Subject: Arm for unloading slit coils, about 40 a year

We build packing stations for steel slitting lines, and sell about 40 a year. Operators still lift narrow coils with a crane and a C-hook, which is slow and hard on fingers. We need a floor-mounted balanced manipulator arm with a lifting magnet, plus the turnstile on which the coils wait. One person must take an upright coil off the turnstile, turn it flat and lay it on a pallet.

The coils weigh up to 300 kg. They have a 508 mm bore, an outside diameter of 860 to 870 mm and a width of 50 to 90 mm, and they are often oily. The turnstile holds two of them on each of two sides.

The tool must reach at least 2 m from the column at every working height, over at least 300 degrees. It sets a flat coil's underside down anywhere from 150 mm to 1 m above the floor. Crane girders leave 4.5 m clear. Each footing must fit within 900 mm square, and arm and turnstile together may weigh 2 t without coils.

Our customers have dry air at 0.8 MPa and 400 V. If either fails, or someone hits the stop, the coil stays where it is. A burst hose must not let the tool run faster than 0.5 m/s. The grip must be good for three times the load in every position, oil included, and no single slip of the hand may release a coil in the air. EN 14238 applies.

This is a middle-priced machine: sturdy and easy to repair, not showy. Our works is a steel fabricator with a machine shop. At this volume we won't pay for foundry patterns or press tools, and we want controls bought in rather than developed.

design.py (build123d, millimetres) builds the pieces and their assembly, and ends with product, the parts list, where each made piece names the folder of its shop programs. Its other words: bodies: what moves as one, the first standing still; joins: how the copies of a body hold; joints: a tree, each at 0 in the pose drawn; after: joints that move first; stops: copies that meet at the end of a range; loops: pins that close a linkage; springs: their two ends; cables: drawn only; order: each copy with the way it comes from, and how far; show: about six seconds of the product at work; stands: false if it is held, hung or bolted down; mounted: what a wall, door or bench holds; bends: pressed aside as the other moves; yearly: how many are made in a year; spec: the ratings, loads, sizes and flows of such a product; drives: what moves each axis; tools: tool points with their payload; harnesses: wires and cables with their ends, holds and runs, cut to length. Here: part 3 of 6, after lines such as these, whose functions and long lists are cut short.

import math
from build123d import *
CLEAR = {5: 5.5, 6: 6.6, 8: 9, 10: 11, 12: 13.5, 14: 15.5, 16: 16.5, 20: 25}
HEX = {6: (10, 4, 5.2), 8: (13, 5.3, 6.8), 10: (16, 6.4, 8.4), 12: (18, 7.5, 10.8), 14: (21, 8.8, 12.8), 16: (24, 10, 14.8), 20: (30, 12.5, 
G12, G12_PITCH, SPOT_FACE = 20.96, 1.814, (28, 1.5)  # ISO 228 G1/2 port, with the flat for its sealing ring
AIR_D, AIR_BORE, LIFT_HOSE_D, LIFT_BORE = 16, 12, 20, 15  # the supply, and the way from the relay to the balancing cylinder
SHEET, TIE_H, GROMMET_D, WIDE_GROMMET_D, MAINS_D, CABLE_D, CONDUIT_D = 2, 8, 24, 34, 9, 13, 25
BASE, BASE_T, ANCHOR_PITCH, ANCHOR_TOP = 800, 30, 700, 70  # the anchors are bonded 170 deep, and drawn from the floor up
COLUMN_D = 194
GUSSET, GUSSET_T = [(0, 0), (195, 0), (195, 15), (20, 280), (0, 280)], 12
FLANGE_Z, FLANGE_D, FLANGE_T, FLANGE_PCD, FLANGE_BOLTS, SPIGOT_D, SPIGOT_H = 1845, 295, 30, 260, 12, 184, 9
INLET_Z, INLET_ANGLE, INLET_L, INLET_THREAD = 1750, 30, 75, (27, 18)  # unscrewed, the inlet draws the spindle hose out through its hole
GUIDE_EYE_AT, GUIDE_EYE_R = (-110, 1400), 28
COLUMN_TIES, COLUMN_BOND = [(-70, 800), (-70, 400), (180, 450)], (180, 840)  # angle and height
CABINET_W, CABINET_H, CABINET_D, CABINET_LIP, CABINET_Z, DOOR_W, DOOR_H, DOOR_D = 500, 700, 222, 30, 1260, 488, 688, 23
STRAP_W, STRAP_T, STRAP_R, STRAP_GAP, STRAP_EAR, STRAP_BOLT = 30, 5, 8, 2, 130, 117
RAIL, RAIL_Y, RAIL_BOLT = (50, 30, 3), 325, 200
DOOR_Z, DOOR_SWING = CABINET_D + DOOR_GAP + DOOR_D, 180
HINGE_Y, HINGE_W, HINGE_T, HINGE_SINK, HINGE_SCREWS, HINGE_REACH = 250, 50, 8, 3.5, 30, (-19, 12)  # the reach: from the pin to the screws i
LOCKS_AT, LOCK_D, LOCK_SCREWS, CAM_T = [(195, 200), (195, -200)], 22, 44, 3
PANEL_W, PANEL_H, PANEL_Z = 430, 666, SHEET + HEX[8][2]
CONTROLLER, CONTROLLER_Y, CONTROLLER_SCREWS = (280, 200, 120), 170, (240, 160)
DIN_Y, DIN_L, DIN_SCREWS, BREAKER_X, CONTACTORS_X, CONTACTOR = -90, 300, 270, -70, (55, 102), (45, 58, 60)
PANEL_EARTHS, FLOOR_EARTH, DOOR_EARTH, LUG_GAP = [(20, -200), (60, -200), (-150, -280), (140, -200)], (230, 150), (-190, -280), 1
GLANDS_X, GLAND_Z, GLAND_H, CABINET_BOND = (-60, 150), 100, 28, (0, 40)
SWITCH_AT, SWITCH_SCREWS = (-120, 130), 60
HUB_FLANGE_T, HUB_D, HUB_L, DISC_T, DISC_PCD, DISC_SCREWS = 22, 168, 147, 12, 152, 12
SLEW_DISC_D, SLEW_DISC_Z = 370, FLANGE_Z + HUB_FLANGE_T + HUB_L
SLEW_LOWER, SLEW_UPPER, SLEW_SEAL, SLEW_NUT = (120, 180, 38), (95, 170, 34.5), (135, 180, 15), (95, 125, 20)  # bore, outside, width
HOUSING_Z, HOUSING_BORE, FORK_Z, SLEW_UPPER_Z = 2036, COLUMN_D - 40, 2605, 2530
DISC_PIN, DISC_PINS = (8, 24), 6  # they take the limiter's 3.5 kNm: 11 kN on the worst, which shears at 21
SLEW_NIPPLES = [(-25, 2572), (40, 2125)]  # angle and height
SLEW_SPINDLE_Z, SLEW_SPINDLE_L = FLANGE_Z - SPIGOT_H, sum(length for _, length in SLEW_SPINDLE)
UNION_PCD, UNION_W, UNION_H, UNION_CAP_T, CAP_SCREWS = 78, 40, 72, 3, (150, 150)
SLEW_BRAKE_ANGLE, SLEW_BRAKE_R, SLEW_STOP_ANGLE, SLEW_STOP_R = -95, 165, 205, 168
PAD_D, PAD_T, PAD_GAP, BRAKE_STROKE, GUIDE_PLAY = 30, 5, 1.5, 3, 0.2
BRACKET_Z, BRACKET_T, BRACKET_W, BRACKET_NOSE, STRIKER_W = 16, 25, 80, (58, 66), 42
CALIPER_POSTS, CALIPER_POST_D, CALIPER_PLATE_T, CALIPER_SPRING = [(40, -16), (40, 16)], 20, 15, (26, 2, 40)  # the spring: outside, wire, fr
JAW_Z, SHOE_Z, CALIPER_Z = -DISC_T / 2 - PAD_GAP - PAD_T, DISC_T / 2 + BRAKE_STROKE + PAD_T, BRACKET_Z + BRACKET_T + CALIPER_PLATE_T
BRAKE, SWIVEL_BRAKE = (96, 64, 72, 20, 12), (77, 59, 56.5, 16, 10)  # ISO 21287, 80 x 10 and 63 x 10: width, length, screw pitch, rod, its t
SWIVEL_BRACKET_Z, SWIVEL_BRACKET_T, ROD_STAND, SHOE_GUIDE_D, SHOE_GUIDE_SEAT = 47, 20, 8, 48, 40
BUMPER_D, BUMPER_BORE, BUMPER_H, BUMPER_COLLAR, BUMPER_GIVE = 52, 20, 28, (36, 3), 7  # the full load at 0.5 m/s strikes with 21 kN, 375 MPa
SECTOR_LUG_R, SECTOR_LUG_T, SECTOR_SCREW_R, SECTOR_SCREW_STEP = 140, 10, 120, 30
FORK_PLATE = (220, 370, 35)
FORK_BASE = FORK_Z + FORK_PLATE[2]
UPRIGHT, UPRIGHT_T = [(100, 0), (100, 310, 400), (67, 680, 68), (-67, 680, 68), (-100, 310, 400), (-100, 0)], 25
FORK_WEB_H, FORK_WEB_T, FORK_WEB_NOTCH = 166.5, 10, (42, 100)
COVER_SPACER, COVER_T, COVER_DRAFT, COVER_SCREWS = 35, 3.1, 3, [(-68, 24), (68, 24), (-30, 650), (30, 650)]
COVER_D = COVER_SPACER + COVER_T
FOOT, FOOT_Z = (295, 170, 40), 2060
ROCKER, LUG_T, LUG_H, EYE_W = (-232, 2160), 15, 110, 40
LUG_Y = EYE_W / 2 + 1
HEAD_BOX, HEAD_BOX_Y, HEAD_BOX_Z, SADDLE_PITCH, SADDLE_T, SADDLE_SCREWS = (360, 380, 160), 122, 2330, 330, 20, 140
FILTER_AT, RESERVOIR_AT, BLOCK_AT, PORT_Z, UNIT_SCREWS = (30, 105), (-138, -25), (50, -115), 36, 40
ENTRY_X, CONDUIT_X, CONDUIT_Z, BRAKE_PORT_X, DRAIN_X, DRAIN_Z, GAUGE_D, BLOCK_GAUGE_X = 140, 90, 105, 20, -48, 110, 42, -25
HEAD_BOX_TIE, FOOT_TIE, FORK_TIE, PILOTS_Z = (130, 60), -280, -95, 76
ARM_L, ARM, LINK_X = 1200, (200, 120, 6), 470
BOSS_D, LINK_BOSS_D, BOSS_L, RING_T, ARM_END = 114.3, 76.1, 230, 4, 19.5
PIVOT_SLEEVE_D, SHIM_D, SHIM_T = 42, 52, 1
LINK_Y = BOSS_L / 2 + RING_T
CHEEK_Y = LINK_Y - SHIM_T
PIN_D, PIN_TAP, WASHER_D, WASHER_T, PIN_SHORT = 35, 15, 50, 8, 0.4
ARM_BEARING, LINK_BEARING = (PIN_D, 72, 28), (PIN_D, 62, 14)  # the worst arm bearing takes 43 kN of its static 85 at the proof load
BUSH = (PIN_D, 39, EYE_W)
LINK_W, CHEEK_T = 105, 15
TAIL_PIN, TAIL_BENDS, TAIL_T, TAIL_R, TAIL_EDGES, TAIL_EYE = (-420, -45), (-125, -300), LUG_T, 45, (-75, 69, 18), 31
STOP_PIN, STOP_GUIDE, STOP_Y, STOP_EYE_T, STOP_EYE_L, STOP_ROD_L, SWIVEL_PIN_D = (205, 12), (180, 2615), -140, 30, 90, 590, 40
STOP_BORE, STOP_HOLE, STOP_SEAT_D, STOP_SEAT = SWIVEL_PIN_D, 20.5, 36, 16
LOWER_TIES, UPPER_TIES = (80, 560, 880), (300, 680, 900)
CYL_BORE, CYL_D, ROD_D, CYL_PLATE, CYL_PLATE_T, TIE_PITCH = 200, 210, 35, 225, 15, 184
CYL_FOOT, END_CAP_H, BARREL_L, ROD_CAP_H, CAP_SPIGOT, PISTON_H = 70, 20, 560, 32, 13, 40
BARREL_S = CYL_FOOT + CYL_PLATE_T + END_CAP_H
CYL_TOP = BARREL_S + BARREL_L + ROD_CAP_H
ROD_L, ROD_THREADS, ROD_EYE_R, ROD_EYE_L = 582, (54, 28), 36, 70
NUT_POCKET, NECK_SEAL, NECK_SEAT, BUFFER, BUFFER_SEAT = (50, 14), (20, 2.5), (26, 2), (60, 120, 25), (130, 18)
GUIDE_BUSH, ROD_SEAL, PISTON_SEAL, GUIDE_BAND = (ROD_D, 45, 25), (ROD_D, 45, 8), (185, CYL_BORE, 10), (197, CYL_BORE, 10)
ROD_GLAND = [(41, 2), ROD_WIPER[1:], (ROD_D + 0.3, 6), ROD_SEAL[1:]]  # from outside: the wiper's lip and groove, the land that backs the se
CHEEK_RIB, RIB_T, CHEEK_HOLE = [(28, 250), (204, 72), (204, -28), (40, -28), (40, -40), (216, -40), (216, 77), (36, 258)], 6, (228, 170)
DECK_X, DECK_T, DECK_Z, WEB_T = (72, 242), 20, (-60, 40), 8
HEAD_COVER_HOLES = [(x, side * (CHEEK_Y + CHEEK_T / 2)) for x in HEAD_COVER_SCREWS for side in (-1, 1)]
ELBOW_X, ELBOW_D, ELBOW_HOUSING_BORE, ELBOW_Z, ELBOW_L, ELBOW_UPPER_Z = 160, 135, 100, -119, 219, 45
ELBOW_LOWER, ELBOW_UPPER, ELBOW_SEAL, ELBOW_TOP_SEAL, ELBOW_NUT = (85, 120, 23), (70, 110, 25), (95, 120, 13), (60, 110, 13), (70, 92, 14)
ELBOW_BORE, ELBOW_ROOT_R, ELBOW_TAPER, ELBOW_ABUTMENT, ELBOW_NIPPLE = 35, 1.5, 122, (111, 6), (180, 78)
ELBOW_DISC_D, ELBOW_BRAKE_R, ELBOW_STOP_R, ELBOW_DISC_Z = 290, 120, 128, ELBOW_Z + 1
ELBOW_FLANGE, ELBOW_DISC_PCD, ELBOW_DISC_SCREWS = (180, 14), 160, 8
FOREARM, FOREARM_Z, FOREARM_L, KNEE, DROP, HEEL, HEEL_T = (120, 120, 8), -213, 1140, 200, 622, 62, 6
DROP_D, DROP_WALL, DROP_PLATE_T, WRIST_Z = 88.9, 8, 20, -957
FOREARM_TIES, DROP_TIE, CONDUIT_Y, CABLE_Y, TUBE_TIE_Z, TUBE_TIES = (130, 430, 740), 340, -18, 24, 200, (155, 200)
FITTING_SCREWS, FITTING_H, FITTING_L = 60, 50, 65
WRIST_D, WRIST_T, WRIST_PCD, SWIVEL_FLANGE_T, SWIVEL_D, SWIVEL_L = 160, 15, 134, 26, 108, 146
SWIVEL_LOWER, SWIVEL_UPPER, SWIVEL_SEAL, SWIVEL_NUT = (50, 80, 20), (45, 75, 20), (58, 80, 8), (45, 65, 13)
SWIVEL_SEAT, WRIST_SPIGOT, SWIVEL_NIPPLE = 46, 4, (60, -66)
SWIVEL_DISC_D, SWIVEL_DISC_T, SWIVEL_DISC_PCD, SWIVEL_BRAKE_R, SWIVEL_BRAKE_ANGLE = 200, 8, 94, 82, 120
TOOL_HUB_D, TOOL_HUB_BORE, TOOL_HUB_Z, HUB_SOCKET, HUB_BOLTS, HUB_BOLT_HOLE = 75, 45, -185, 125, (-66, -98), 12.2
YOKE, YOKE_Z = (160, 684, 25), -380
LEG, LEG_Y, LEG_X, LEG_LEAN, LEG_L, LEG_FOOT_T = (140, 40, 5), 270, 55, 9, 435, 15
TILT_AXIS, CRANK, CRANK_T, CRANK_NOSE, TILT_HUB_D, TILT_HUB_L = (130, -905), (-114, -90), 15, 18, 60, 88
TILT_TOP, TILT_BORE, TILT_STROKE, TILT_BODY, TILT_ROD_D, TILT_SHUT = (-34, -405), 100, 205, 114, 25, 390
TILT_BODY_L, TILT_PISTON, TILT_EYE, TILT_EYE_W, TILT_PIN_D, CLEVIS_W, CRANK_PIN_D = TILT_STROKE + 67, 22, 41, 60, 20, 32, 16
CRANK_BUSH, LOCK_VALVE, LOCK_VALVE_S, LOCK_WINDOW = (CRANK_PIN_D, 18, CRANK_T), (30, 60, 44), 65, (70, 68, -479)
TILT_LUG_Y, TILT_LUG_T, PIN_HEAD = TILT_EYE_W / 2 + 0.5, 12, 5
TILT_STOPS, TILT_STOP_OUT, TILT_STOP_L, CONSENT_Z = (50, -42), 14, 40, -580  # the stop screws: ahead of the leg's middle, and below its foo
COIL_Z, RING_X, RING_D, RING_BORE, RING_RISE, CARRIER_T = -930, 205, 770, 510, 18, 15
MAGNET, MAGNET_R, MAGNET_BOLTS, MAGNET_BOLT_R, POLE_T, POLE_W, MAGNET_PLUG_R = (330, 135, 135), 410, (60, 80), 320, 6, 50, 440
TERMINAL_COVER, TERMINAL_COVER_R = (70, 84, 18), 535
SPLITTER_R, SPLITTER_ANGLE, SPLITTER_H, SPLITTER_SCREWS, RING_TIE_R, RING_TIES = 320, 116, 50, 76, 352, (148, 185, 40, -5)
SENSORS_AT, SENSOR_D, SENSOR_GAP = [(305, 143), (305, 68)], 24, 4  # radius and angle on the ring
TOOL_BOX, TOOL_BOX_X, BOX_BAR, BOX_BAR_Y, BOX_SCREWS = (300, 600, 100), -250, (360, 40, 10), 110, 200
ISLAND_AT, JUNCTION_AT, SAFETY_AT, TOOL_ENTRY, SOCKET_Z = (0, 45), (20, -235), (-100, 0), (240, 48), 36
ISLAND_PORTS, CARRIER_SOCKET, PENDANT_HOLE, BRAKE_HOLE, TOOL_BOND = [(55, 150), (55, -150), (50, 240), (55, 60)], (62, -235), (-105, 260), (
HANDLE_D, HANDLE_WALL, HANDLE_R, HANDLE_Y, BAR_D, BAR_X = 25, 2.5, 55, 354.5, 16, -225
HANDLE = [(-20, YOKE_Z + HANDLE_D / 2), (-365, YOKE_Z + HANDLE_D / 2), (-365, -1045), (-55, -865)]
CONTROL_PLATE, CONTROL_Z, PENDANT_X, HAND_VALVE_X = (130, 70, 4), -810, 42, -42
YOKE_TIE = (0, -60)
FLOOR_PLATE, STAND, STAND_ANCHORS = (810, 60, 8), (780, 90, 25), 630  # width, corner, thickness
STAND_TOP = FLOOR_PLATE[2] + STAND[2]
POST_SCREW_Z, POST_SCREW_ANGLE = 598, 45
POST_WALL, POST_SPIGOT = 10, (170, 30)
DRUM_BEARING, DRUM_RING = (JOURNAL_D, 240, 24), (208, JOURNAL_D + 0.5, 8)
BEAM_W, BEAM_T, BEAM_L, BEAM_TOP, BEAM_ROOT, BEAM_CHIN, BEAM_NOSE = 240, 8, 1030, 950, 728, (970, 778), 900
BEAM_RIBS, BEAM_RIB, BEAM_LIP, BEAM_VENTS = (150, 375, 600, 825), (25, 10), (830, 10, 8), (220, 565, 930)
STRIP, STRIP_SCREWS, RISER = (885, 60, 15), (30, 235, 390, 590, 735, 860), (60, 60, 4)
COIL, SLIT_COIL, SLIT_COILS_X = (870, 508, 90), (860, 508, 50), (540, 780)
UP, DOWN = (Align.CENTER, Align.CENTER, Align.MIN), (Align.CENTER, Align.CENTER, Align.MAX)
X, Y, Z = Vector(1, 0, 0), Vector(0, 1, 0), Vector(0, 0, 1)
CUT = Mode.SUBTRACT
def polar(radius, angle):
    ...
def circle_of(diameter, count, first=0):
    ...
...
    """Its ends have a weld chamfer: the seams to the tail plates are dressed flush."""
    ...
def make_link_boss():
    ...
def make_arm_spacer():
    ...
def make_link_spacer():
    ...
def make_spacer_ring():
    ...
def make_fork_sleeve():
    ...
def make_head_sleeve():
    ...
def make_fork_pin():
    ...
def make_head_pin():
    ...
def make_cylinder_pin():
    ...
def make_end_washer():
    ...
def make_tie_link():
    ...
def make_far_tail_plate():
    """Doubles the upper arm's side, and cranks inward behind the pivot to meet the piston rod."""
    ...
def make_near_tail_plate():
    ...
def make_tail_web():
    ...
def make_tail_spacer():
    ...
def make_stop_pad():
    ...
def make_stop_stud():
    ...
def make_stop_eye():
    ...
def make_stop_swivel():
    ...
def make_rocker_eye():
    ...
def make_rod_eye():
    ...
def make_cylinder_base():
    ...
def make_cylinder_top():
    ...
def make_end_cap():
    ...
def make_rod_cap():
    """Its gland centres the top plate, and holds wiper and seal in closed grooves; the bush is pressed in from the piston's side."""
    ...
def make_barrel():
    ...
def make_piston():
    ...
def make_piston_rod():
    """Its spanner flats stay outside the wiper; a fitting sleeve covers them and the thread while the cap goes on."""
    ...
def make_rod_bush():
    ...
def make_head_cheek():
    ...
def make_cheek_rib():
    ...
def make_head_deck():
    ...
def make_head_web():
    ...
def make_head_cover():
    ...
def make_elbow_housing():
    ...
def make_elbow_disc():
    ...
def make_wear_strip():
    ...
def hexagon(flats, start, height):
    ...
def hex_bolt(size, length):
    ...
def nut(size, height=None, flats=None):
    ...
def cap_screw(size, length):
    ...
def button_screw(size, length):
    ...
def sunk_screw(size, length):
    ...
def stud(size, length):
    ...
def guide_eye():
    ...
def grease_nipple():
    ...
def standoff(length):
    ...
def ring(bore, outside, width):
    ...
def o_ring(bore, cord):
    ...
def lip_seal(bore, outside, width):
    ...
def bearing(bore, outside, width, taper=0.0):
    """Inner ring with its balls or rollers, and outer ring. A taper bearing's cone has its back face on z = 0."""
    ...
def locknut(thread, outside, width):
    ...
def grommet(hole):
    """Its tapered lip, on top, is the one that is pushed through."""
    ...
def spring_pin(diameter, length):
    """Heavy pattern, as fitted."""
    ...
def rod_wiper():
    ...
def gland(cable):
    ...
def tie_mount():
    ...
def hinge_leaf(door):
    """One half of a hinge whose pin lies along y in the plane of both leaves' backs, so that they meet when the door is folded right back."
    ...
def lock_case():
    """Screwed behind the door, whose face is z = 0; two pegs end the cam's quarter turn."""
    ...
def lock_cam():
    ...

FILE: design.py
def short_cylinder(width, length, rod):
    with BuildPart() as piece:
        extrude(outline([(*c, 8) for c in corners_of(width, width)]), length)
        with PolarLocations(width / 2, 4), GridLocations(1, width / 3, 1, 2):
            Box(6, 5, length, align=UP, mode=CUT)
        peg(rod + 0.1, (0, 0, 0), Z, length - ROD_STAND, CUT)
        peg(12, (0, width / 2 - 1, length - 10), Y, 15)
    return piece.part


def brake_cylinder():
    width, length, pitch, rod, _ = BRAKE
    with BuildPart() as piece:
        add(short_cylinder(width, length, rod))
        with Locations(*[(x, y, length) for x, y in corners_of(pitch, pitch)]):
            CounterBoreHole(4.25, 7, 8)
    return piece.part


def swivel_brake_cylinder():
    width, length, pitch, rod, _ = SWIVEL_BRAKE
    with BuildPart() as piece:
        add(short_cylinder(width, length, rod))
        drill(8, corners_of(pitch, pitch), 18)
    return piece.part


def brake_rod(cylinder):
    _, length, _, rod, thread = cylinder
    with BuildPart() as piece:
        Cylinder(rod / 2, length, align=UP)
        peg(thread, (0, 0, 0), Z, 17, CUT)
    return piece.part


def tilt_cylinder():
    """z from the rear eye toward the rod. The lock valve sits on the rear port, and a steel pipe joins it to the front one."""
    back, front_port = TILT_BODY / 2, TILT_EYE + TILT_BODY_L - 12
    with BuildPart() as piece:
        extrude(Plane.XY.offset(TILT_EYE) * outline([(*c, 14) for c in corners_of(TILT_BODY, TILT_BODY)]), TILT_BODY_L)
        extrude(Plane.XZ * outline([(-20, -20, 19), (20, -20, 19), (20, TILT_EYE), (-20, TILT_EYE)]), TILT_EYE_W / 2, both=True)
        peg(TILT_PIN_D, (0, -TILT_LUG_Y, 0), Y, 2 * TILT_LUG_Y, CUT)
        peg(TILT_BORE, (0, 0, TILT_EYE + TILT_PISTON), Z, TILT_STROKE + TILT_PISTON, CUT)
        peg(TILT_ROD_D + 0.1, (0, 0, TILT_EYE + TILT_PISTON), Z, TILT_BODY_L, CUT)
        with Locations((back + LOCK_VALVE[0] / 2, 0, LOCK_VALVE_S)):
            Box(*LOCK_VALVE)
        peg(6, (back + 6, 0, LOCK_VALVE_S), Z, front_port - LOCK_VALVE_S)
        peg(14, (back, 0, front_port), X, 12)
    return piece.part


def tilt_rod():
    piston, half, root = TILT_EYE + TILT_PISTON + TILTER_L - TILT_SHUT, CLEVIS_W / 2, TILTER_L - 2 * CLEVIS_W
    with BuildPart() as piece:
        peg(TILT_BORE - 0.1, (0, 0, piston), Z, TILT_PISTON)
        peg(TILT_ROD_D, (0, 0, piston), Z, root - piston)
        extrude(Plane.XZ * outline([(-half, root), (half, root), (half, TILTER_L + 19, 12), (-half, TILTER_L + 19, 12)]), half, both=True)
        block((-half, half), (-half / 2, half / 2), (TILTER_L - CLEVIS_W, TILTER_L + CLEVIS_W), CUT)
        peg(CRANK_PIN_D, (0, -CLEVIS_W, TILTER_L), Y, 2 * CLEVIS_W, CUT)
    return piece.part


def coil_sensor():
    with BuildPart() as piece:
        add(hexagon(SENSOR_D + 3, 0, 10))
        Cylinder(SENSOR_D / 2, MAGNET[2] - SENSOR_GAP, align=UP)
        Cylinder(8, CARRIER_T, align=DOWN)
    return piece.part


def magnet():
    with BuildPart() as piece:
        length, width, depth = MAGNET
        extrude(outline([(MAGNET_R + x, y, 4) for x, y in corners_of(length, width)]), depth - POLE_T)
        drill(12, [(MAGNET_BOLT_R + x, y) for x, y in corners_of(*MAGNET_BOLTS)], 25)
        peg(*MAGNET_GLAND)
    return piece.part


def terminal_cover():
    length, width, height = TERMINAL_COVER
    with BuildPart() as piece:
        extrude(outline([(*c, 6) for c in corners_of(length, width)]), height)
        fillet(piece.edges().group_by(Axis.Z)[-1], 2)
    return piece.part


def slab(length, width, height):
    with BuildPart() as piece:
        Box(length, width, height, align=UP)
    return piece.part


def unit(size, knobs=(), screws=None):
    """A valve or an electric unit: a body on two tapped holes, with its ports, knobs and bowls as (diameter, root, way, length)."""
    with BuildPart() as piece:
        extrude(outline([(*c, 4) for c in corners_of(*size[:2])]), size[2])
        for knob in knobs:
            peg(*knob)
        drill(5, screws or either_side((0, 0), UNIT_SCREWS), 10)
    return piece.part


PORT_H, SOCKET_H, RESERVOIR_H = PORT_Z - SHEET, SOCKET_Z - SHEET, 46  # the units' ports
FILTER_IN, FILTER_OUT = ((22, (0, 0, PORT_H), way, 46) for way in (X, -X))
FILTER_BRANCH, RESERVOIR_IN, RESERVOIR_OUT = (12, (0, 20, 54), -X, 40), (20, (0, 105, RESERVOIR_H), Y, 35), (12, (0, -10, RESERVOIR_H), Z, 44)
BLOCK_IN, BLOCK_OUT, BLOCK_STORE = (22, (-60, 0, PORT_H), -X, 6), (28, (60, 0, PORT_H), X, 14), (12, (-60, 22, 106), -X, 8)
BLOCK_RUN, BLOCK_REST = ((12, (60, y, PILOTS_Z - SHEET), X, 8) for y in (-9, 9))
BLOCK_BRAKE, BLOCK_CONDUIT = (12, (BRAKE_PORT_X - BLOCK_AT[0], -35, PORT_H), -Y, 6), (30, (CONDUIT_X - BLOCK_AT[0], 35, CONDUIT_Z - SHEET), Y, 20)
ISLAND_IN, ISLAND_BRAKE = (34, (-20, TOOL_ENTRY[0] - ISLAND_AT[1], TOOL_ENTRY[1] - SHEET), X, 85), (12, (45, BRAKE_HOLE[0] - ISLAND_AT[1], 30), Z, 12)
ISLAND_OUTS = [(26, (x - ISLAND_AT[0], y - ISLAND_AT[1], 0), -Z, 18) for x, y in ISLAND_PORTS]
JUNCTION_IN, JUNCTION_POWER, JUNCTION_LOGIC = (26, (60, 0, SOCKET_H), X, 67), (18, (CARRIER_SOCKET[0] - JUNCTION_AT[0], 0, 0), -Z, 16), (14, (-60, 0, SOCKET_H), -X, 12)
MAGNET_GLAND, PENDANT_GLAND, HAND_VALVE_PORT = (26, (MAGNET_PLUG_R, 0, 0), -Z, 42), (14, (70, 0, 25), X, 12), (26, (65, 0, 22), X, 14)
BLOCKING_IN, BLOCKING_PILOT, BLOCKING_SENSOR, OVERSPEED_L = (30, (35, 0, 26), -X, 70), (12, (0, 0, 52), -X, 40), (12, (0, 0, 70), -X, 40), 90
FILTER_DRAIN, JUNCTION_EARTH, INTERLOCK_LEAD = (10, (0, -117, PORT_H), -Y, 6), (8, (60, 28, 14), X, 4), (12, (58, -45, 48), -Y, 20)
CONSENT_PORTS = [(12, (-30, 0, z), -X, 10) for z in (9, 26)]
SAFETY_BUTTONS, SAFETY_LOGIC, SAFETY_ISLAND = ((14, (75 * way.X, 0, z), way, 8) for way, z in ((X, 44), (-X, 17), (-X, 44)))
CONTROLLER_SOCKET = (26, (GLANDS_X[1] - 40, -CONTROLLER[1] / 2, GLAND_Z - 20), -Y, 14)


def lid_gauge(x):
    """A gauge on a stem, with its face in the air box's lid."""
    return [(14, (x, 0, 20), Z, HEAD_BOX[2] - 30), (GAUGE_D, (x, 0, HEAD_BOX[2]), -Z, 22)]


def filter_regulator():
    knob, bowl = (42, (0, 32, PORT_H), Y, 45), (48, (0, -32, PORT_H), -Y, 85)
    return unit((64, 64, 64), [FILTER_IN, FILTER_OUT, FILTER_BRANCH, FILTER_DRAIN, knob, bowl, *lid_gauge(0)])


def reservoir():
    vessel, drain = (72, (0, -105, RESERVOIR_H), Y, 210), (14, (0, -105, RESERVOIR_H), -Y, 22)
    return unit((60, 120, 14), [vessel, drain, RESERVOIR_IN, RESERVOIR_OUT])


def balance_block():
    regulator, knob, silencer = (50, (-30, 35, 85), Y, 45), (30, (-30, 80, 85), Y, 25), (24, (25, 0, 120), Z, 25)
    return unit((120, 70, 120), [BLOCK_IN, BLOCK_OUT, BLOCK_RUN, BLOCK_REST, BLOCK_STORE, BLOCK_BRAKE, BLOCK_CONDUIT, regulator, knob, silencer, *lid_gauge(BLOCK_GAUGE_X)])


def valve_island():
    valves = [(44, (x, y, 30), Z, 55) for x in (-35, 20) for y in (-150, -70, 10)]
    switches = [(24, (INTERLOCK_LEAD[1][0], INTERLOCK_LEAD[1][1] + 32 * k, 30), Z, 36) for k in range(3)]
    solenoids = [(30, (-35, y, 30), Z, 58) for y in (55, 90, 125, 160)]
    return unit((150, 430, 30), [*valves, *solenoids, *switches, INTERLOCK_LEAD, ISLAND_IN, ISLAND_BRAKE, *ISLAND_OUTS])


def junction_box():
    return unit((120, 80, 60), [JUNCTION_IN, JUNCTION_POWER, JUNCTION_LOGIC, JUNCTION_EARTH])


def safety_controller():
    return unit((150, 45, 60), [SAFETY_BUTTONS, SAFETY_LOGIC, SAFETY_ISLAND])

def button_station():
    shroud, grip, lamp, reset, mushroom = ((d, (x, y, 50), Z, h) for d, x, y, h in ((30, -51, 0, 18), (22, -18, 0, 10), (16, 10, -13, 14), (16, 10, 13, 8), (36, 46, 0, 22)))
    with BuildPart() as piece:
        add(unit((140, 55, 50), [shroud, grip, lamp, reset, mushroom, PENDANT_GLAND]))
        peg(24, (-51, 0, 60), Z, 8, CUT)  # the release button lies at the bottom of its shroud
    return piece.part


def hand_valve():
    tilt_lever, set_down_lever = [(8, (-50, 0, 45), Z, 40), (18, (-50, 0, 75), Z, 16)], [(22, (-18, 0, 45), Z, 8), (10, (-18, 0, 45), Z, 28)]
    load_knob, brake_knob = (28, (14, 0, 45), Z, 20), (24, (49, 0, 45), Z, 14)
    return unit((130, 50, 45), [*tilt_lever, *set_down_lever, load_knob, brake_knob, HAND_VALVE_PORT])


def magnet_controller():
    return unit(CONTROLLER, [CONTROLLER_SOCKET], corners_of(*CONTROLLER_SCREWS))


def union_stem():
    with BuildPart() as piece:
        Cylinder(46, 8, align=UP)
        Cylinder(10, 50, align=UP)
        peg(24, (0, 0, 42), Z, 8)
        Cylinder(11, 25, align=DOWN)
        Hole(AIR_BORE / 2)
        drill(CLEAR[6], circle_of(UNION_PCD, 4), 8)
    return piece.part


def union_body():
    with BuildPart() as piece:
        block((-UNION_W / 2, UNION_W / 2), (-UNION_W / 2, UNION_W / 2), (8.1, UNION_H + 15))
        peg(24.1, (0, 0, 41.9), Z, 8.2, CUT)
        peg(20.1, (0, 0, 0), Z, 50.1, CUT)
        peg(AIR_BORE + 2, (0, 0, 0), Z, UNION_H + 8, CUT)
        peg(AIR_BORE, (0, 0, UNION_H), -X, UNION_W, CUT)
    return piece.part


def air_inlet():
    """Its sleeve slides back to shut the supply off and vent the line, and takes a padlock; it is drawn open and in one piece"""
    with BuildPart() as piece:
        add(hexagon(32, 0, 10))
        Cylinder(11, INLET_L, align=UP)
        peg(32, (0, 0, 12), Z, 32)
        Cylinder(INLET_THREAD[0] / 2, INLET_THREAD[1], align=DOWN)
        Hole(AIR_BORE / 2)
    return piece.part


def blocking_valve():
    """Its crown has the pilot's port, and above it that of the threshold sensor, which feels the cylinder's side of the seat."""
    _, root, way, length = BLOCKING_IN
    mouth = Vector(*root) + way * length
    with BuildPart() as piece:
        Cylinder(G12 / 2, 12, align=DOWN)
        Cylinder(SPOT_FACE[0] / 2 - 1, 3, align=UP)
        add(hexagon(27, 3, 41))
        Cylinder(10, 78, align=UP)
        for socket in (BLOCKING_IN, BLOCKING_PILOT, BLOCKING_SENSOR):
            peg(*socket)
        peg(LIFT_BORE + 0.5, (0, 0, -12), Z, mouth.Z + 21, CUT)
        peg(LIFT_BORE, mouth, -way, -mouth.X, CUT)
        peg(G12, mouth, -way, 15, CUT)
    return piece.part


def overspeed_valve():
    """Drawn open and without its poppets"""
    with BuildPart() as piece:
        Cylinder(G12 / 2, 12, align=DOWN)
        add(hexagon(30, 0, 65))
        Cylinder(12, OVERSPEED_L, align=UP)
        Hole(LIFT_BORE / 2)
    return piece.part


def drain_cock():
    """Pushed into a grommet from outside; z into the box."""
    with BuildPart() as piece:
        add(Pos(0, 0, -29) * turned([(8, 10), (16, 15), (26, 2), (GROMMET_D - 5.6, 8), (12, 8)], [(4, 43)]))
        block((6, 18), (-1.5, 1.5), (-17, -6))
    return piece.part


def silencer():
    with BuildPart() as piece:
        Cylinder(6, 9, align=DOWN)
        Box(16, 16, 32, align=UP)
        peg(12, (0, 0, 22), Y, 30)
        peg(22, (0, 30, 22), Y, 65)
    return piece.part


def conduit_elbow():
    """Flanged, for conduit of 25 mm; z out of the face, and the mouth toward +x."""
    with BuildPart() as piece:
        with BuildSketch():
            SlotCenterToCenter(FITTING_SCREWS - 22, 40, rotation=90)
        extrude(amount=4)
        with BuildLine(Plane.XZ) as path:
            FilletPolyline((0, 0), (0, FITTING_H), (FITTING_L, FITTING_H), radius=40)
        for radius, mode in ((17, Mode.ADD), (13, CUT)):
            with BuildSketch():
                Circle(radius)
            sweep(path=path.wire(), mode=mode)
        drill(CLEAR[5], circle_of(FITTING_SCREWS, 2, 90), 4)
    return piece.part


def splitter():
    with BuildPart() as piece:
        Box(90, 40, 4, align=UP)
        Box(60, 70, SPLITTER_H, align=UP)
        drill(CLEAR[5], either_side((0, 0), SPLITTER_SCREWS), 4)
    return piece.part


def din_rail():
    """EN 60715 TH35."""
    with BuildPart() as piece:
        extrude(Plane.YZ * folded([(-17.5, 7), (-13, 7), (-13, 0.5), (13, 0.5), (13, 7), (17.5, 7)], 1, 0.5), DIN_L / 2, both=True)
        drill(CLEAR[5], either_side((0, 0), DIN_SCREWS), 1)
    return piece.part


def breaker():
    with BuildPart() as piece:
        block((-18, 18), (-42, 42), (3, 52))
        block((-18, 18), (-22, 22), (52, 74))
        block((-15, 15), (0, 8), (74, 84))
        block((-18, 18), (-17.5, 17.5), (6, 7.5), CUT)
        block((-18, 18), (-17, 17), (3, 6), CUT)
    return piece.part


def contactor():
    width, height, depth = CONTACTOR
    with BuildPart() as piece:
        block((-width / 2, width / 2), (-height / 2, height / 2), (3, depth - 12))
        block((-width / 2, width / 2), (-14, 14), (depth - 12, depth))
        block((-width / 2, width / 2), (-17.5, 17.5), (6, 7.5), CUT)
        block((-width / 2, width / 2), (-17, 17), (3, 6), CUT)
    return piece.part


def main_switch():
    with BuildPart() as piece:
        extrude(outline([(*c, 6) for c in corners_of(74, 66)]), 4)
        Cylinder(22, 55, align=DOWN)
        Cylinder(22, 16, align=UP)
        Box(10, 50, 34, align=UP)
        drill(CLEAR[5], either_side((0, 0), SWITCH_SCREWS), 4)
    return piece.part


# ======== Placing
def ends(frame, y):
    """Near and far end of a cross axis, each with z outward."""
    return [frame * Pos(0, -y, 0) * SIDE, frame * Pos(0, y, 0) * Rot(-90, 0, 0)]


def pair(frame, inside, thickness):
    """Near and far one of two like plates."""
    return [frame * Pos(0, y, 0) * SIDE for y in (-inside, inside + thickness)]


def spread(frame, spots, z=0, turn=FLOOR):
    return [frame * Pos(x, y, z) * turn for x, y in spots]


def gussets(frame, first, z, thickness):
    return [frame * Rot(0, 0, first + 90 * k) * Pos(COLUMN_D / 2, thickness / 2, z) * SIDE for k in range(4)]


def rib_places(k):
    return [beam * Pos(BEAM_RIBS[k], hand * (BEAM_W + BEAM_RIB[1]) / 2, BEAM_TOP - 10) for hand in (1, -1) for beam in BEAMS]


def on_tube(frame, diameter, angle, z):
    return frame * Rot(0, 0, angle) * Pos(diameter / 2, 0, z) * Rot(0, 90, 0)


def under(frame, x, y, depth):
    return frame * Pos(x, y, -depth / 2) * FLIP


PIVOTS = [UPPER, UPPER * Pos(ARM_L, 0, 0), LOWER, LOWER * Pos(ARM_L, 0, 0)]
LINK_PIVOTS = [UPPER * Pos(LINK_X, 0, 0), LOWER * Pos(LINK_X, 0, 0)]
FORK = HEAD * Pos(0, 0, FORK_BASE)
FORK_SIDES = [FORK * Rot(0, 0, turn) * Pos(0, -CHEEK_Y - UPRIGHT_T, 0) * SIDE for turn in (0, 180)]
BROW_COVER = ARM_HEAD * SIDE * Location(BROW) * FLIP
STOP_SWIVEL_Y = SWIVEL_PIN_D / 2 + CHEEK_T + 0.5
PIN_ENDS = [*(end for pivot in PIVOTS[::2] for end in ends(pivot, LINK_Y + UPRIGHT_T)), *(end for pivot in PIVOTS[1::2] + LINK_PIVOTS for end in ends(pivot, LINK_Y + CHEEK_T)),
            *ends(CYLINDER, LUG_Y + LUG_T), *ends(ROD_EYE, LUG_Y + LUG_T), *ends(STOP_ROD, STOP_SWIVEL_Y), ends(STOP_EYE, STOP_EYE_T / 2 + 0.5)[0],
            *(end for axis in TILTS for end in ends(axis, TILT_HUB_L / 2 + 1 + CHEEK_T))]
KEEPERS = [ends(place * Pos(0, 0, s), y)[0] for s, y in ((0, TILT_LUG_Y + TILT_LUG_T), (TILTER_L, CLEVIS_W / 2)) for place in TILTERS]
ANCHORS = spread(FLOOR, corners_of(ANCHOR_PITCH, ANCHOR_PITCH)) + spread(TURNSTILE, corners_of(STAND_ANCHORS, STAND_ANCHORS))
ANCHOR_SEATS = [place * Pos(0, 0, BASE_T if k < 4 else STAND_TOP) for k, place in enumerate(ANCHORS)]
STRAP_JOINTS = [Pos(0, y, CABINET_Z + z) * ACROSS for y, z in corners_of(2 * STRAP_BOLT, 2 * RAIL_Y)]
GLANDS = [CABINET * Pos(x, -CABINET_H / 2, GLAND_Z) * SIDE for x in GLANDS_X]
EARTHS = [*spread(PANEL, PANEL_EARTHS), CABINET * Pos(FLOOR_EARTH[0], SHEET - CABINET_H / 2, FLOOR_EARTH[1]) * Rot(-90, 0, 0), CABINET * Pos(*DOOR_EARTH, DOOR_Z - SHEET) * FLIP]
BONDS = [CABINET * Pos(CABINET_BOND[0], -CABINET_H / 2, CABINET_BOND[1]) * SIDE, on_tube(FLOOR, COLUMN_D, *COLUMN_BOND), VALVE_BOX * Pos(*TOOL_BOND, SHEET)]
NIPPLES = [*(on_tube(HEAD, COLUMN_D, *nipple) for nipple in SLEW_NIPPLES), on_tube(ELBOW, ELBOW_D, *ELBOW_NIPPLE), on_tube(WRIST, SWIVEL_D, *SWIVEL_NIPPLE)]
BUMPERS = spread(FLOOR, [polar(SLEW_STOP_R, SLEW_STOP_ANGLE)], SLEW_DISC_Z + DISC_T) + spread(ELBOW, ELBOW_STOPS, ELBOW_DISC_Z, FLIP)
LEG_FEET = [leg * Pos(LEG_L, 0, 0) * ACROSS for leg in LEGS]
TILT_STOP_SEATS = [foot * Pos(0, y, 0) for foot in LEG_FEET for y in TILT_STOPS]
SWIVEL_BRAKE_AT = BRAKES[3] * Pos(0, 0, SWIVEL_BRACKET_Z + SWIVEL_BRACKET_T)
TOOL_HUB = TOOL * Rot(0, 0, SWIVEL_BRAKE_ANGLE - 180)
HUB_CROSSES = [TOOL_HUB * Pos(0, 0, TOOL_HUB_Z + z) for z in HUB_BOLTS]
FILTER, RESERVOIR, BLOCK = spread(AIR_BOX, (FILTER_AT, RESERVOIR_AT, BLOCK_AT), SHEET)
ISLAND, JUNCTION = spread(VALVE_BOX, (ISLAND_AT, JUNCTION_AT), SHEET)
SAFETY = VALVE_BOX * Pos(*SAFETY_AT, SHEET) * Rot(0, 0, 90)
BLOCKING_MOUTH = Vector(*BLOCKING_IN[1]) + BLOCKING_IN[2] * BLOCKING_IN[3]
OVERSPEED = BLOCKING_VALVE * Location(face_at(BLOCKING_MOUTH, -X, Y))
PENDANT, HAND_VALVE = spread(CONTROLS, [(PENDANT_X, 0), (HAND_VALVE_X, 0)], 0, Rot(0, 0, 90))
GROMMETS = [*(AIR_BOX * Location(wall) for wall in AIR_BOX_HOLES), VALVE_BOX * Pos(*PENDANT_HOLE), VALVE_BOX * Pos(TOOL_BOX[0] / 2 - SHEET, *BRAKE_HOLE) * ACROSS,
            AIR_BOX * Location(PILOTS_HOLE)]
WIDE_GROMMETS = [AIR_BOX * Location(wall) for wall in WIDE_HOLES]
TIES = [*(on_tube(FLOOR, COLUMN_D, *tie) for tie in COLUMN_TIES),
        HEAD * Pos(FOOT_TIE, FOOT[1] / 2, FOOT_Z + FOOT[2] / 2) * Rot(-90, 0, -70), AIR_BOX * Pos(HEAD_BOX[0] / 2, *HEAD_BOX_TIE) * ACROSS,
        *(under(UPPER, x, 0, ARM[1]) for x in UPPER_TIES), *(under(LOWER, x, 0, ARM[1]) for x in LOWER_TIES),
        *(under(FORE, x, CABLE_Y, FOREARM[1]) for x in FOREARM_TIES[:-1]),
        *(tie for y, angle in zip((CABLE_Y, CONDUIT_Y), TUBE_TIES) for tie in (
            *(under(frame, x, y, FOREARM[1]) for frame, x in ((FORE, FOREARM_TIES[-1]), (SLANT, 0), (PLUMB, DROP_TIE))), on_tube(WRIST, DROP_D, angle, TUBE_TIE_Z))),
        TOOL * Pos(*YOKE_TIE, YOKE_Z) * FLIP, *(CARRIER * Rot(0, 0, angle) * Pos(RING_TIE_R, 0, 0) * Rot(0, 0, 90) * FLIP for angle in RING_TIES),
        HEAD * Location(face_at((FORK_TIE, FORK_PLATE[1] / 2, FORK_Z + FORK_PLATE[2] / 2), Y, Z))]
POST_SCREWS = [on_tube(TURNSTILE, POST_SPIGOT[0], POST_SCREW_ANGLE + 90 * k, POST_SCREW_Z) for k in range(4)]
GUIDE_EYE = on_tube(FLOOR, COLUMN_D, *GUIDE_EYE_AT)
SHEET_NUTS = [*spread(CABINET * ACROSS, CASE_SCREWS, SHEET - CABINET_W / 2), *spread(SWITCH, either_side((0, 0), SWITCH_SCREWS), -SHEET, FLIP),
              *spread(PANEL, either_side((0, DIN_Y), DIN_SCREWS), -SHEET, FLIP), *spread(AIR_BOX, lid_screws(HEAD_BOX), HEAD_BOX[2] - SHEET, FLIP),
              *spread(VALVE_BOX, lid_screws(TOOL_BOX), TOOL_BOX[2] - SHEET, FLIP), *spread(FITTINGS[1], circle_of(FITTING_SCREWS, 2, 90), -SHEET, FLIP),
              TOOL * Pos(HANDLE_SCREW[0], LEG_Y + LEG[0] / 2, HANDLE_SCREW[1]) * SIDE, TIES[4] * Pos(0, 0, -SHEET) * FLIP,
              *(VALVE_BOX * Location(wall) * Pos(0, 0, SHEET) for wall in WALL_SCREWS)]
HANDLE_ENDS = [TOOL * strut(HANDLE[a], HANDLE[b], HANDLE_Y) * FLIP for a, b in ((0, 1), (3, 2))]
STRIPS = [beam * shoulder(hand) * Pos(0, 0, lift) for beam, lift in zip(BEAMS, (RISER[1], 0)) for hand in (1, -1)]
HUNG_Z = max(p.Z - math.sqrt((SLIT_COIL[1] / 2) ** 2 - p.Y ** 2) for p in ((shoulder(1) * Pos(0, y, RISER[1] + STRIP[2])).position for y in (STRIP[1] / 2, -STRIP[1] / 2)))
BRAKE_PORT, SWIVEL_BRAKE_PORT = (0, BRAKE[0] / 2 + 14, CALIPER_Z + BRAKE[1] - 10), (0, SWIVEL_BRAKE[0] / 2 + 14, SWIVEL_BRAKE[1] - 10)

if __name__ == "__main__":
    gusset, strap, rail, upright, fork_cover = make_gusset(), make_strap(), make_cabinet_rail(), make_fork_upright(), make_fork_cover()
    arm_boss, spacer_ring, end_washer, wear_strip = make_arm_boss(), make_spacer_ring(), make_end_washer(), make_wear_strip()
    arm_bearing, link_bearing, drum_bearing = bearing(*ARM_BEARING), bearing(*LINK_BEARING), bearing(*DRUM_BEARING)
    slew_lower, slew_upper, elbow_lower, elbow_upper, swivel_lower, swivel_upper = (bearing(*size, 0.25) for size in (SLEW_LOWER, SLEW_UPPER, ELBOW_LOWER, ELBOW_UPPER, SWIVEL_LOWER, SWIVEL_UPPER))
    flange_bolt, flange_nut, pin_screw, magnet_screw, small_screw, tie = hex_bolt(14, 70), nut(14), sunk_screw(10, 20), cap_screw(12, 35), button_screw(5, 10), tie_mount()
    assembly = Compound(children=[
        FLOOR * make_base_plate(),  # Base plate-1
        Pos(0, 0, BASE_T) * make_column(),  # Column-1
        *[place * gusset for place in gussets(FLOOR, 45, BASE_T, GUSSET_T)],  # Gusset
        Pos(0, 0, FLANGE_Z - FLANGE_T) * make_column_flange(),  # Column flange-1
        *[place * Pos(0, 0, ANCHOR_TOP) * stud(20, ANCHOR_TOP) for place in ANCHORS],  # Anchor
        *[place * ring(21, 37, 3) for place in ANCHOR_SEATS],  # Anchor washer
        *[place * Pos(0, 0, 3) * nut(20) for place in ANCHOR_SEATS],  # Anchor nut
        INLET * air_inlet(),  # Air inlet-1
        GUIDE_EYE * guide_eye(),  # Cable eye-1

        *[Pos(0, 0, CABINET_Z + z) * Rot(0, 0, turn) * strap for turn in (180, 0) for z in (RAIL_Y, -RAIL_Y)],  # Strap
        *[CABINET * Pos(0, y, -RAIL[0] / 2) * rail for y in (RAIL_Y, -RAIL_Y)],  # Cabinet rail
        *[place * Pos(0, 0, STRAP_GAP + STRAP_T) * hex_bolt(6, 25) for place in STRAP_JOINTS],  # Strap bolt
        *[place * Pos(0, 0, -STRAP_GAP - STRAP_T) * FLIP * nut(6, 7) for place in STRAP_JOINTS],  # Strap nut
        CABINET * make_cabinet_shell(),  # Cabinet shell-1
        CABINET * Pos(0, CABINET_H / 2, CABINET_D / 2) * SIDE * make_cabinet_roof(),  # Cabinet roof-1
        CABINET * Rot(0, 0, 180) * Pos(0, CABINET_H / 2, CABINET_D / 2) * SIDE * make_cabinet_floor(),  # Cabinet floor-1
        *[place * hex_bolt(8, 70) for place in spread(CABINET, corners_of(2 * RAIL_BOLT, 2 * RAIL_Y), -RAIL[0], FLIP)],  # Rail bolt
        *[place * nut(8) for z in (SHEET, PANEL_Z + SHEET) for place in spread(CABINET, corners_of(2 * RAIL_BOLT, 2 * RAIL_Y), z)],  # Rail nut
        CABINET * Pos(0, 0, PANEL_Z) * make_mounting_panel(),  # Mounting panel-1
        PANEL * Pos(0, CONTROLLER_Y, 0) * magnet_controller(),  # Magnet controller-1
        *[place * small_screw for place in spread(PANEL * Pos(0, CONTROLLER_Y, 0), corners_of(*CONTROLLER_SCREWS), -SHEET, FLIP)],  # Controller screw
        PANEL * Pos(0, DIN_Y, 0) * din_rail(),  # DIN rail-1
        *[place * button_screw(5, 6) for place in spread(PANEL, either_side((0, DIN_Y), DIN_SCREWS), 1)],  # DIN rail screw
        PANEL * Pos(BREAKER_X, DIN_Y, 0) * breaker(),  # Breaker-1
        *[PANEL * Pos(x, DIN_Y, 0) * contactor() for x in CONTACTORS_X],  # Contactor
        *[place * Pos(0, 0, -SHEET) * disc(6, 0, 16) for place in EARTHS],  # Earth stud
        *[place * Pos(0, 0, z) * nut(6) for z in (0, HEX[6][2] + LUG_GAP) for place in EARTHS],  # Earth nut
        BONDS[0] * Pos(0, 0, -SHEET) * disc(6, 0, 16),  # Earth stud-7
        *[place * Pos(0, 0, 14) * stud(6, 25) for place in BONDS[1:]],  # Bond stud
        *[place * Pos(0, 0, z) * nut(6) for place in BONDS for z in (0, HEX[6][2] + LUG_GAP)],  # Earth nut
        SWITCH * main_switch(),  # Main switch-1
        *[place * small_screw for place in spread(SWITCH, either_side((0, 0), SWITCH_SCREWS), 4)],  # Switch screw
        GLANDS[0] * gland(MAINS_D),  # Mains gland-1
        GLANDS[1] * gland(CABLE_D),  # Cable gland-1
        *[place * Pos(0, 0, -SHEET) * FLIP * nut(20, 5, 26) for place in GLANDS],  # Gland nut
        CABINET * Pos(0, 0, CABINET_D) * make_door_gasket(),  # Door gasket-1
        CABINET * Pos(0, 0, DOOR_Z) * FLIP * make_cabinet_door(),  # Cabinet door-1
        *[place * hinge_leaf(False) for place in HINGES],  # Case leaf
        *[place * hinge_leaf(True) for place in HINGES],  # Door leaf
        *[place * small_screw for place in spread(CABINET * ACROSS, CASE_SCREWS, HINGE_SINK - HINGE_T - CABINET_W / 2, FLIP)],  # Hinge screw
        *[place * small_screw for place in spread(CABINET * ACROSS, LEAF_SCREWS, SHEET - DOOR_W / 2)],  # Hinge screw
        *[place * lock_case() for place in LOCKS],  # Lock case
        *[place * lock_cam() for place in LOCKS],  # Lock cam
        *[place * small_screw for lock in LOCKS for place in spread(lock, circle_of(LOCK_SCREWS, 2, 90))],  # Door screw

        Pos(0, 0, FLANGE_Z + HUB_FLANGE_T) * FLIP * make_hub_flange(),  # Hub flange-1
        Pos(0, 0, SLEW_SPINDLE_Z) * make_slew_spindle(),  # Slew spindle-1
        *[place * flange_bolt for place in spread(FLOOR, circle_of(FLANGE_PCD, FLANGE_BOLTS), FLANGE_Z + HUB_FLANGE_T)],  # Flange bolt
        *[place * flange_nut for place in spread(FLOOR, circle_of(FLANGE_PCD, FLANGE_BOLTS), FLANGE_Z - FLANGE_T, FLIP)],  # Flange nut
        Pos(0, 0, SLEW_DISC_Z) * make_slew_disc(),  # Slew disc-1
        *[place * cap_screw(8, 25) for place in spread(FLOOR, circle_of(DISC_PCD, DISC_SCREWS), SLEW_DISC_Z + DISC_T)],  # Slew disc screw
        *[place * spring_pin(*DISC_PIN) for place in spread(FLOOR, DISC_PIN_HOLES, SLEW_DISC_Z + DISC_T, FLIP)],  # Slew disc pin
        *[place * Pos(0, 0, -sum(length for _, length in BUMPER_STUD)) * make_bumper_post() for place in BUMPERS],  # Bumper post
        *[place * Pos(0, 0, BUMPER_COLLAR[1]) * ring(BUMPER_BORE, BUMPER_D, BUMPER_H) for place in BUMPERS],  # Bumper
        *[place * Pos(0, 0, -DISC_T) * FLIP * nut(16) for place in BUMPERS],  # Bumper nut
        *[place * grease_nipple() for place in NIPPLES],  # Grease nipple
        Pos(0, 0, HOUSING_Z) * lip_seal(*SLEW_SEAL),  # Slew seal-1
        Pos(0, 0, HOUSING_Z + SLEW_SEAL[2]) * slew_lower[0],  # Lower slew cone-1
        Pos(0, 0, HOUSING_Z + SLEW_SEAL[2]) * slew_lower[1],  # Lower slew cup-1
        Pos(0, 0, SLEW_UPPER_Z + SLEW_UPPER[2]) * FLIP * slew_upper[0],  # Upper slew cone-1
        Pos(0, 0, SLEW_UPPER_Z + SLEW_UPPER[2]) * FLIP * slew_upper[1],  # Upper slew cup-1
        Pos(0, 0, SLEW_UPPER_Z + SLEW_UPPER[2]) * locknut(*SLEW_NUT),  # Slew locknut-1
        UNION * union_stem(),  # Union stem-1
        UNION * HEAD * union_body(),  # Union body-1
        *[place * cap_screw(6, 20) for place in spread(UNION, circle_of(UNION_PCD, 4), 8)],  # Union screw
        FORK * make_union_cap(),  # Union cap-1
        *[place * cap_screw(6, 12) for place in spread(FORK, corners_of(*CAP_SCREWS), UNION_CAP_T)],  # Union cap screw

        HEAD * Pos(0, 0, HOUSING_Z) * make_head_tube(),  # Head tube-1
        HEAD * Pos(0, 0, FORK_Z) * make_fork_plate(),  # Fork plate-1
        *[place * upright for place in pair(FORK, CHEEK_Y, UPRIGHT_T)],  # Fork upright
        FORK * Pos(UPRIGHT[0][0] - FORK_WEB_T, 0, 0) * ACROSS * make_fork_web(),  # Fork web-1
        *[place * fork_cover for place in FORK_SIDES],  # Fork cover
        *[place * standoff(COVER_SPACER) for side in FORK_SIDES for place in spread(side, COVER_SCREWS)],  # Cover spacer
        *[place * small_screw for side in FORK_SIDES for place in spread(side, COVER_SCREWS, COVER_D)],  # Fork cover screw
        HEAD * Pos(0, 0, FOOT_Z) * make_foot_plate(),  # Foot plate-1
        *[place * make_rocker_lug() for place in pair(HEAD * Pos(0, 0, FOOT_Z + FOOT[2]), LUG_Y, LUG_T)],  # Rocker lug
        *[place * make_stop_lug() for place in pair(HEAD * Pos(0, STOP_Y, FORK_Z), SWIVEL_PIN_D / 2, CHEEK_T)],  # Stop lug

        *[HEAD * Pos(0, 0, HEAD_BOX_Z + z - SADDLE_T / 2) * make_box_saddle() for z in (SADDLE_PITCH / 2, -SADDLE_PITCH / 2)],  # Box saddle
        AIR_BOX * make_air_box(),  # Air box-1
        *[place * cap_screw(8, 16) for place in spread(AIR_BOX, corners_of(SADDLE_SCREWS, SADDLE_PITCH), SHEET)],  # Saddle screw
        FILTER * filter_regulator(),  # Filter regulator-1
        RESERVOIR * reservoir(),  # Reservoir-1
        BLOCK * balance_block(),  # Balance valve block-1
        *[place * small_screw for frame in (FILTER, RESERVOIR, BLOCK, ISLAND, JUNCTION, SAFETY) for place in spread(frame, either_side((0, 0), UNIT_SCREWS), -SHEET, FLIP)],  # Unit screw
        *[place * Pos(0, 0, -2) * grommet(GROMMET_D) for place in GROMMETS],  # Grommet
        GROMMETS[2] * drain_cock(),  # Drain cock-1
        *[place * Pos(0, 0, -2) * grommet(WIDE_GROMMET_D) for place in WIDE_GROMMETS],  # Conduit grommet
        AIR_BOX * Pos(0, 0, HEAD_BOX[2]) * make_air_box_lid(),  # Air box lid-1
        *[place * small_screw for frame, box in ((AIR_BOX, HEAD_BOX), (VALVE_BOX, TOOL_BOX)) for place in spread(frame, lid_screws(box), box[2] + SHEET)],  # Lid screw

        BRAKES[0] * Pos(0, 0, BRACKET_Z) * make_slew_brake_bracket(),  # Slew brake bracket-1
        BRAKES[1] * Pos(0, 0, BRACKET_Z) * make_elbow_brake_bracket(),  # Elbow brake bracket-1
        BRAKES[2] * Pos(0, 0, BRACKET_Z) * make_lift_brake_bracket(),  # Lift brake bracket-1
        *[place * cap_screw(8, 25) for place in spread(FORK * ACROSS, FORK_WEB_HOLES, UPRIGHT[0][0])],  # Bracket screw
        SECTOR * Pos(0, 0, DISC_T) * make_sector_lug(),  # Sector lug-1
        SECTOR * make_brake_sector(),  # Brake sector-1
        *[place * cap_screw(8, 20) for place in spread(SECTOR, SECTOR_SCREWS, DISC_T + SECTOR_LUG_T)],  # Sector screw
        *[place * make_caliper_post() for brake in CALIPERS for place in spread(brake, CALIPER_POSTS, JAW_Z)],  # Caliper post
        *[place * make_caliper_spring() for brake in CALIPERS for place in spread(brake, CALIPER_POSTS, JAW_Z)],  # Caliper spring
        *[place * Pos(0, 0, JAW_Z) * FLIP * make_caliper_jaw() for place in CALIPERS],  # Caliper jaw
        *[place * Pos(0, 0, BRACKET_Z + BRACKET_T) * make_caliper_plate() for place in CALIPERS],  # Caliper plate
        *[place * sunk_screw(10, 80) for brake in CALIPERS for place in spread(brake, CALIPER_POSTS, CALIPER_Z)],  # Caliper screw
        *[place * Pos(0, 0, CALIPER_Z) * brake_cylinder() for place in CALIPERS],  # Brake cylinder
        *[place * Pos(0, 0, CALIPER_Z - ROD_STAND) * brake_rod(BRAKE) for place in CALIPERS],  # Brake rod
        *[place * cap_screw(8, 70) for brake in CALIPERS for place in spread(brake, corners_of(BRAKE[2], BRAKE[2]), CALIPER_Z + BRAKE[1] - 8)],  # Brake screw
        *[place * Pos(0, 0, SHOE_Z) * make_brake_shoe() for place in CALIPERS],  # Brake shoe
        BRAKES[3] * Pos(0, 0, SWIVEL_BRACKET_Z) * make_tool_brake_bracket(),  # Tool brake bracket-1
        BRAKES[3] * Pos(0, 0, BRACKET_Z) * make_shoe_guide(),  # Shoe guide-1
        SWIVEL_BRAKE_AT * swivel_brake_cylinder(),  # Swivel brake cylinder-1
        SWIVEL_BRAKE_AT * Pos(0, 0, -ROD_STAND) * brake_rod(SWIVEL_BRAKE),  # Swivel brake rod-1
        *[place * cap_screw(8, 35) for place in spread(BRAKES[3], corners_of(SWIVEL_BRAKE[2], SWIVEL_BRAKE[2]), SWIVEL_BRACKET_Z, FLIP)],  # Tool brake screw
        BRAKES[3] * Pos(0, 0, SHOE_Z) * make_swivel_shoe(),  # Swivel shoe-1
        *[place * Pos(0, 0, SHOE_Z - PAD_T) * disc(PAD_D, 0, PAD_T) for place in BRAKES],  # Brake pad
        *[place * Pos(0, 0, JAW_Z) * disc(PAD_D, 0, PAD_T) for place in CALIPERS],  # Brake pad

        UPPER * make_upper_arm(),  # Upper arm-1
        LOWER * make_lower_arm(),  # Lower arm-1
        *[ends(pivot, -BOSS_L / 2)[0] * arm_boss for pivot in PIVOTS],  # Arm boss
        *[ends(pivot, -BOSS_L / 2)[0] * make_link_boss() for pivot in LINK_PIVOTS],  # Link boss
        UPPER * make_near_tail_plate(),  # Near tail plate-1
        UPPER * make_far_tail_plate(),  # Far tail plate-1
        UPPER * Pos(TAIL_BENDS[0] + 25, 0, 0) * ACROSS * make_tail_web(),  # Tail web-1
        UPPER * Pos(TAIL_BENDS[1] - 2 * TAIL_T, 0, (TAIL_EDGES[0] + TAIL_EDGES[2]) / 2) * ACROSS * make_tail_spacer(),  # Tail spacer-1
        *[place * arm_bearing[0] for pivot in PIVOTS for place in ends(pivot, BOSS_L / 2 - ARM_BEARING[2])],  # Arm bearing inner
        *[place * arm_bearing[1] for pivot in PIVOTS for place in ends(pivot, BOSS_L / 2 - ARM_BEARING[2])],  # Arm bearing outer
        *[place * link_bearing[0] for pivot in LINK_PIVOTS for place in ends(pivot, BOSS_L / 2 - LINK_BEARING[2])],  # Link bearing inner
        *[place * link_bearing[1] for pivot in LINK_PIVOTS for place in ends(pivot, BOSS_L / 2 - LINK_BEARING[2])],  # Link bearing outer
        *[ends(pivot, ARM_BEARING[2] - BOSS_L / 2)[0] * make_arm_spacer() for pivot in PIVOTS],  # Arm spacer
        *[ends(pivot, LINK_BEARING[2] - BOSS_L / 2)[0] * make_link_spacer() for pivot in LINK_PIVOTS],  # Link spacer
        *[place * spacer_ring for pivot in LINK_PIVOTS for place in ends(pivot, BOSS_L / 2)],  # Spacer ring
        *[place * make_fork_sleeve() for pivot in PIVOTS[::2] for place in ends(pivot, BOSS_L / 2)],  # Fork sleeve
        *[place * make_head_sleeve() for pivot in PIVOTS[1::2] for place in ends(pivot, BOSS_L / 2)],  # Head sleeve
        *[place * Pos(0, 0, -SHIM_T) * ring(PIVOT_SLEEVE_D, SHIM_D, SHIM_T) for place in PIN_ENDS[:8]],  # Pivot shim
        *[ends(pivot, PIN_SHORT / 2 - LINK_Y - UPRIGHT_T)[0] * make_fork_pin() for pivot in PIVOTS[::2]],  # Fork pin
        *[ends(pivot, PIN_SHORT / 2 - LINK_Y - CHEEK_T)[0] * make_head_pin() for pivot in PIVOTS[1::2] + LINK_PIVOTS],  # Head pin
        *[ends(pivot, -LUG_Y - LUG_T)[0] * make_cylinder_pin() for pivot in (CYLINDER, ROD_EYE)],  # Cylinder pin
        *[place * end_washer for place in PIN_ENDS],  # End washer
        *[place * Pos(0, 0, WASHER_T) * pin_screw for place in PIN_ENDS],  # Pin screw
        *[place * make_tie_link() for place in pair(LINKS, LINK_Y, CHEEK_T)],  # Tie link
        LOWER * Pos(0, -ARM[0] / 2, 0) * SIDE * make_stop_pad(),  # Stop pad-1
        LOWER * Pos(STOP_PIN[0], -ARM[0] / 2, STOP_PIN[1]) * SIDE * make_stop_stud(),  # Stop stud-1
        STOP_EYE * SIDE * make_stop_eye(),  # Stop eye-1
        ends(STOP_EYE, -STOP_EYE_T / 2)[0] * ring(*BUSH[:2], STOP_EYE_T),  # Stop bush-1
        STOP_EYE * Pos(0, 0, 30 - STOP_EYE_L) * stud(20, STOP_ROD_L),  # Stop rod-1
        *[STOP_EYE * Pos(0, 0, z + k * HEX[20][2]) * nut(20) for z in (STOP_SEAT - STOP_LOW, 38 - STOP_EYE_L - STOP_ROD_L) for k in (1, 0)],  # Stop nut
        ends(STOP_ROD, -STOP_SWIVEL_Y)[0] * make_stop_swivel(),  # Stop swivel-1

        CYLINDER * Rot(0, 180, 0) * SIDE * make_rocker_eye(),  # Rocker eye-1
        CYLINDER * Pos(0, 0, CYL_FOOT) * make_cylinder_base(),  # Cylinder base-1
        CYLINDER * Pos(0, 0, BARREL_S - END_CAP_H) * make_end_cap(),  # End cap-1
        CYLINDER * Pos(0, 0, BARREL_S + CAP_SPIGOT - BUFFER_SEAT[1]) * ring(*BUFFER),  # Piston buffer-1
        CYLINDER * Pos(0, 0, BARREL_S) * make_barrel(),  # Barrel-1
        ROD_CAP * make_rod_cap(),  # Rod cap-1
        CYLINDER * Pos(0, 0, CYL_TOP) * make_cylinder_top(),  # Cylinder top-1
        *[CYLINDER * Pos(0, 0, BARREL_S + s) * o_ring(195, 3) for s in (6, BARREL_L - 6)],  # Cap seal
        ROD_CAP * Pos(0, 0, sum(length for _, length in ROD_GLAND[:2])) * FLIP * rod_wiper(),  # Rod wiper-1
        ROD_CAP * Pos(0, 0, sum(length for _, length in ROD_GLAND[:3])) * lip_seal(*ROD_SEAL),  # Rod seal-1
        CYLINDER * Pos(0, 0, BARREL_S + BARREL_L - CAP_SPIGOT) * make_rod_bush(),  # Rod bush-1
        *[place * stud(12, 680) for place in spread(CYLINDER, corners_of(TIE_PITCH, TIE_PITCH), CYL_TOP + CYL_PLATE_T + 19)],  # Tie rod
        *[place * nut(12) for z, turn in ((CYL_FOOT, FLIP), (CYL_TOP + CYL_PLATE_T, FLOOR)) for place in spread(CYLINDER, corners_of(TIE_PITCH, TIE_PITCH), z, turn)],  # Tie rod nut
        PISTON * make_piston(),  # Piston-1
        PISTON * Pos(0, 0, 6) * ring(*GUIDE_BAND),  # Guide band-1
        PISTON * Pos(0, 0, PISTON_H - 6 - PISTON_SEAL[2]) * lip_seal(*PISTON_SEAL),  # Piston seal-1
        PISTON * Pos(0, 0, PISTON_H - NECK_SEAT[1] / 2) * o_ring(*NECK_SEAL),  # Neck seal-1
        PISTON * Pos(0, 0, PISTON_H - ROD_THREADS[0]) * make_piston_rod(),  # Piston rod-1
        PISTON * Pos(0, 0, NUT_POCKET[1]) * FLIP * nut(20, 24),  # Piston nut-1
        ROD_EYE * SIDE * make_rod_eye(),  # Rod eye-1
        *[place * ring(*BUSH) for place in (ends(CYLINDER, -EYE_W / 2)[0], ends(ROD_EYE, -EYE_W / 2)[0], *(end for axis in TILTS for end in ends(axis, TILT_HUB_L / 2 - EYE_W)))],  # Pivot bush
        BLOCKING_VALVE * blocking_valve(),  # Blocking valve-1
        OVERSPEED * overspeed_valve(),  # Overspeed valve-1
        CYLINDER * Pos(0, -CYL_D / 2, BARREL_S - END_CAP_H / 2) * SIDE * silencer(),  # Silencer-1

        *[place * make_head_cheek() for place in pair(ARM_HEAD, CHEEK_Y, CHEEK_T)],  # Head cheek
        *[place * make_cheek_rib() for place in pair(ARM_HEAD, CHEEK_Y + CHEEK_T, RIB_T)],  # Cheek rib
        *[ARM_HEAD * Pos(0, 0, z) * make_head_deck() for z in DECK_Z],  # Head deck
        ARM_HEAD * Pos(DECK_X[1], 0, 0) * ACROSS * make_head_web(),  # Head web-1
        BROW_COVER * make_head_cover(),  # Head cover-1
        *[place * small_screw for place in spread(BROW_COVER, HEAD_COVER_HOLES, SHEET)],  # Head cover screw
        ELBOW * Pos(0, 0, ELBOW_Z) * make_elbow_housing(),  # Elbow housing-1
        ELBOW * Pos(0, 0, ELBOW_DISC_Z + DISC_T) * FLIP * make_elbow_disc(),  # Elbow disc-1
        *[place * sunk_screw(8, 25) for place in spread(ELBOW, circle_of(ELBOW_DISC_PCD, ELBOW_DISC_SCREWS), ELBOW_DISC_Z, FLIP)],  # Elbow disc screw
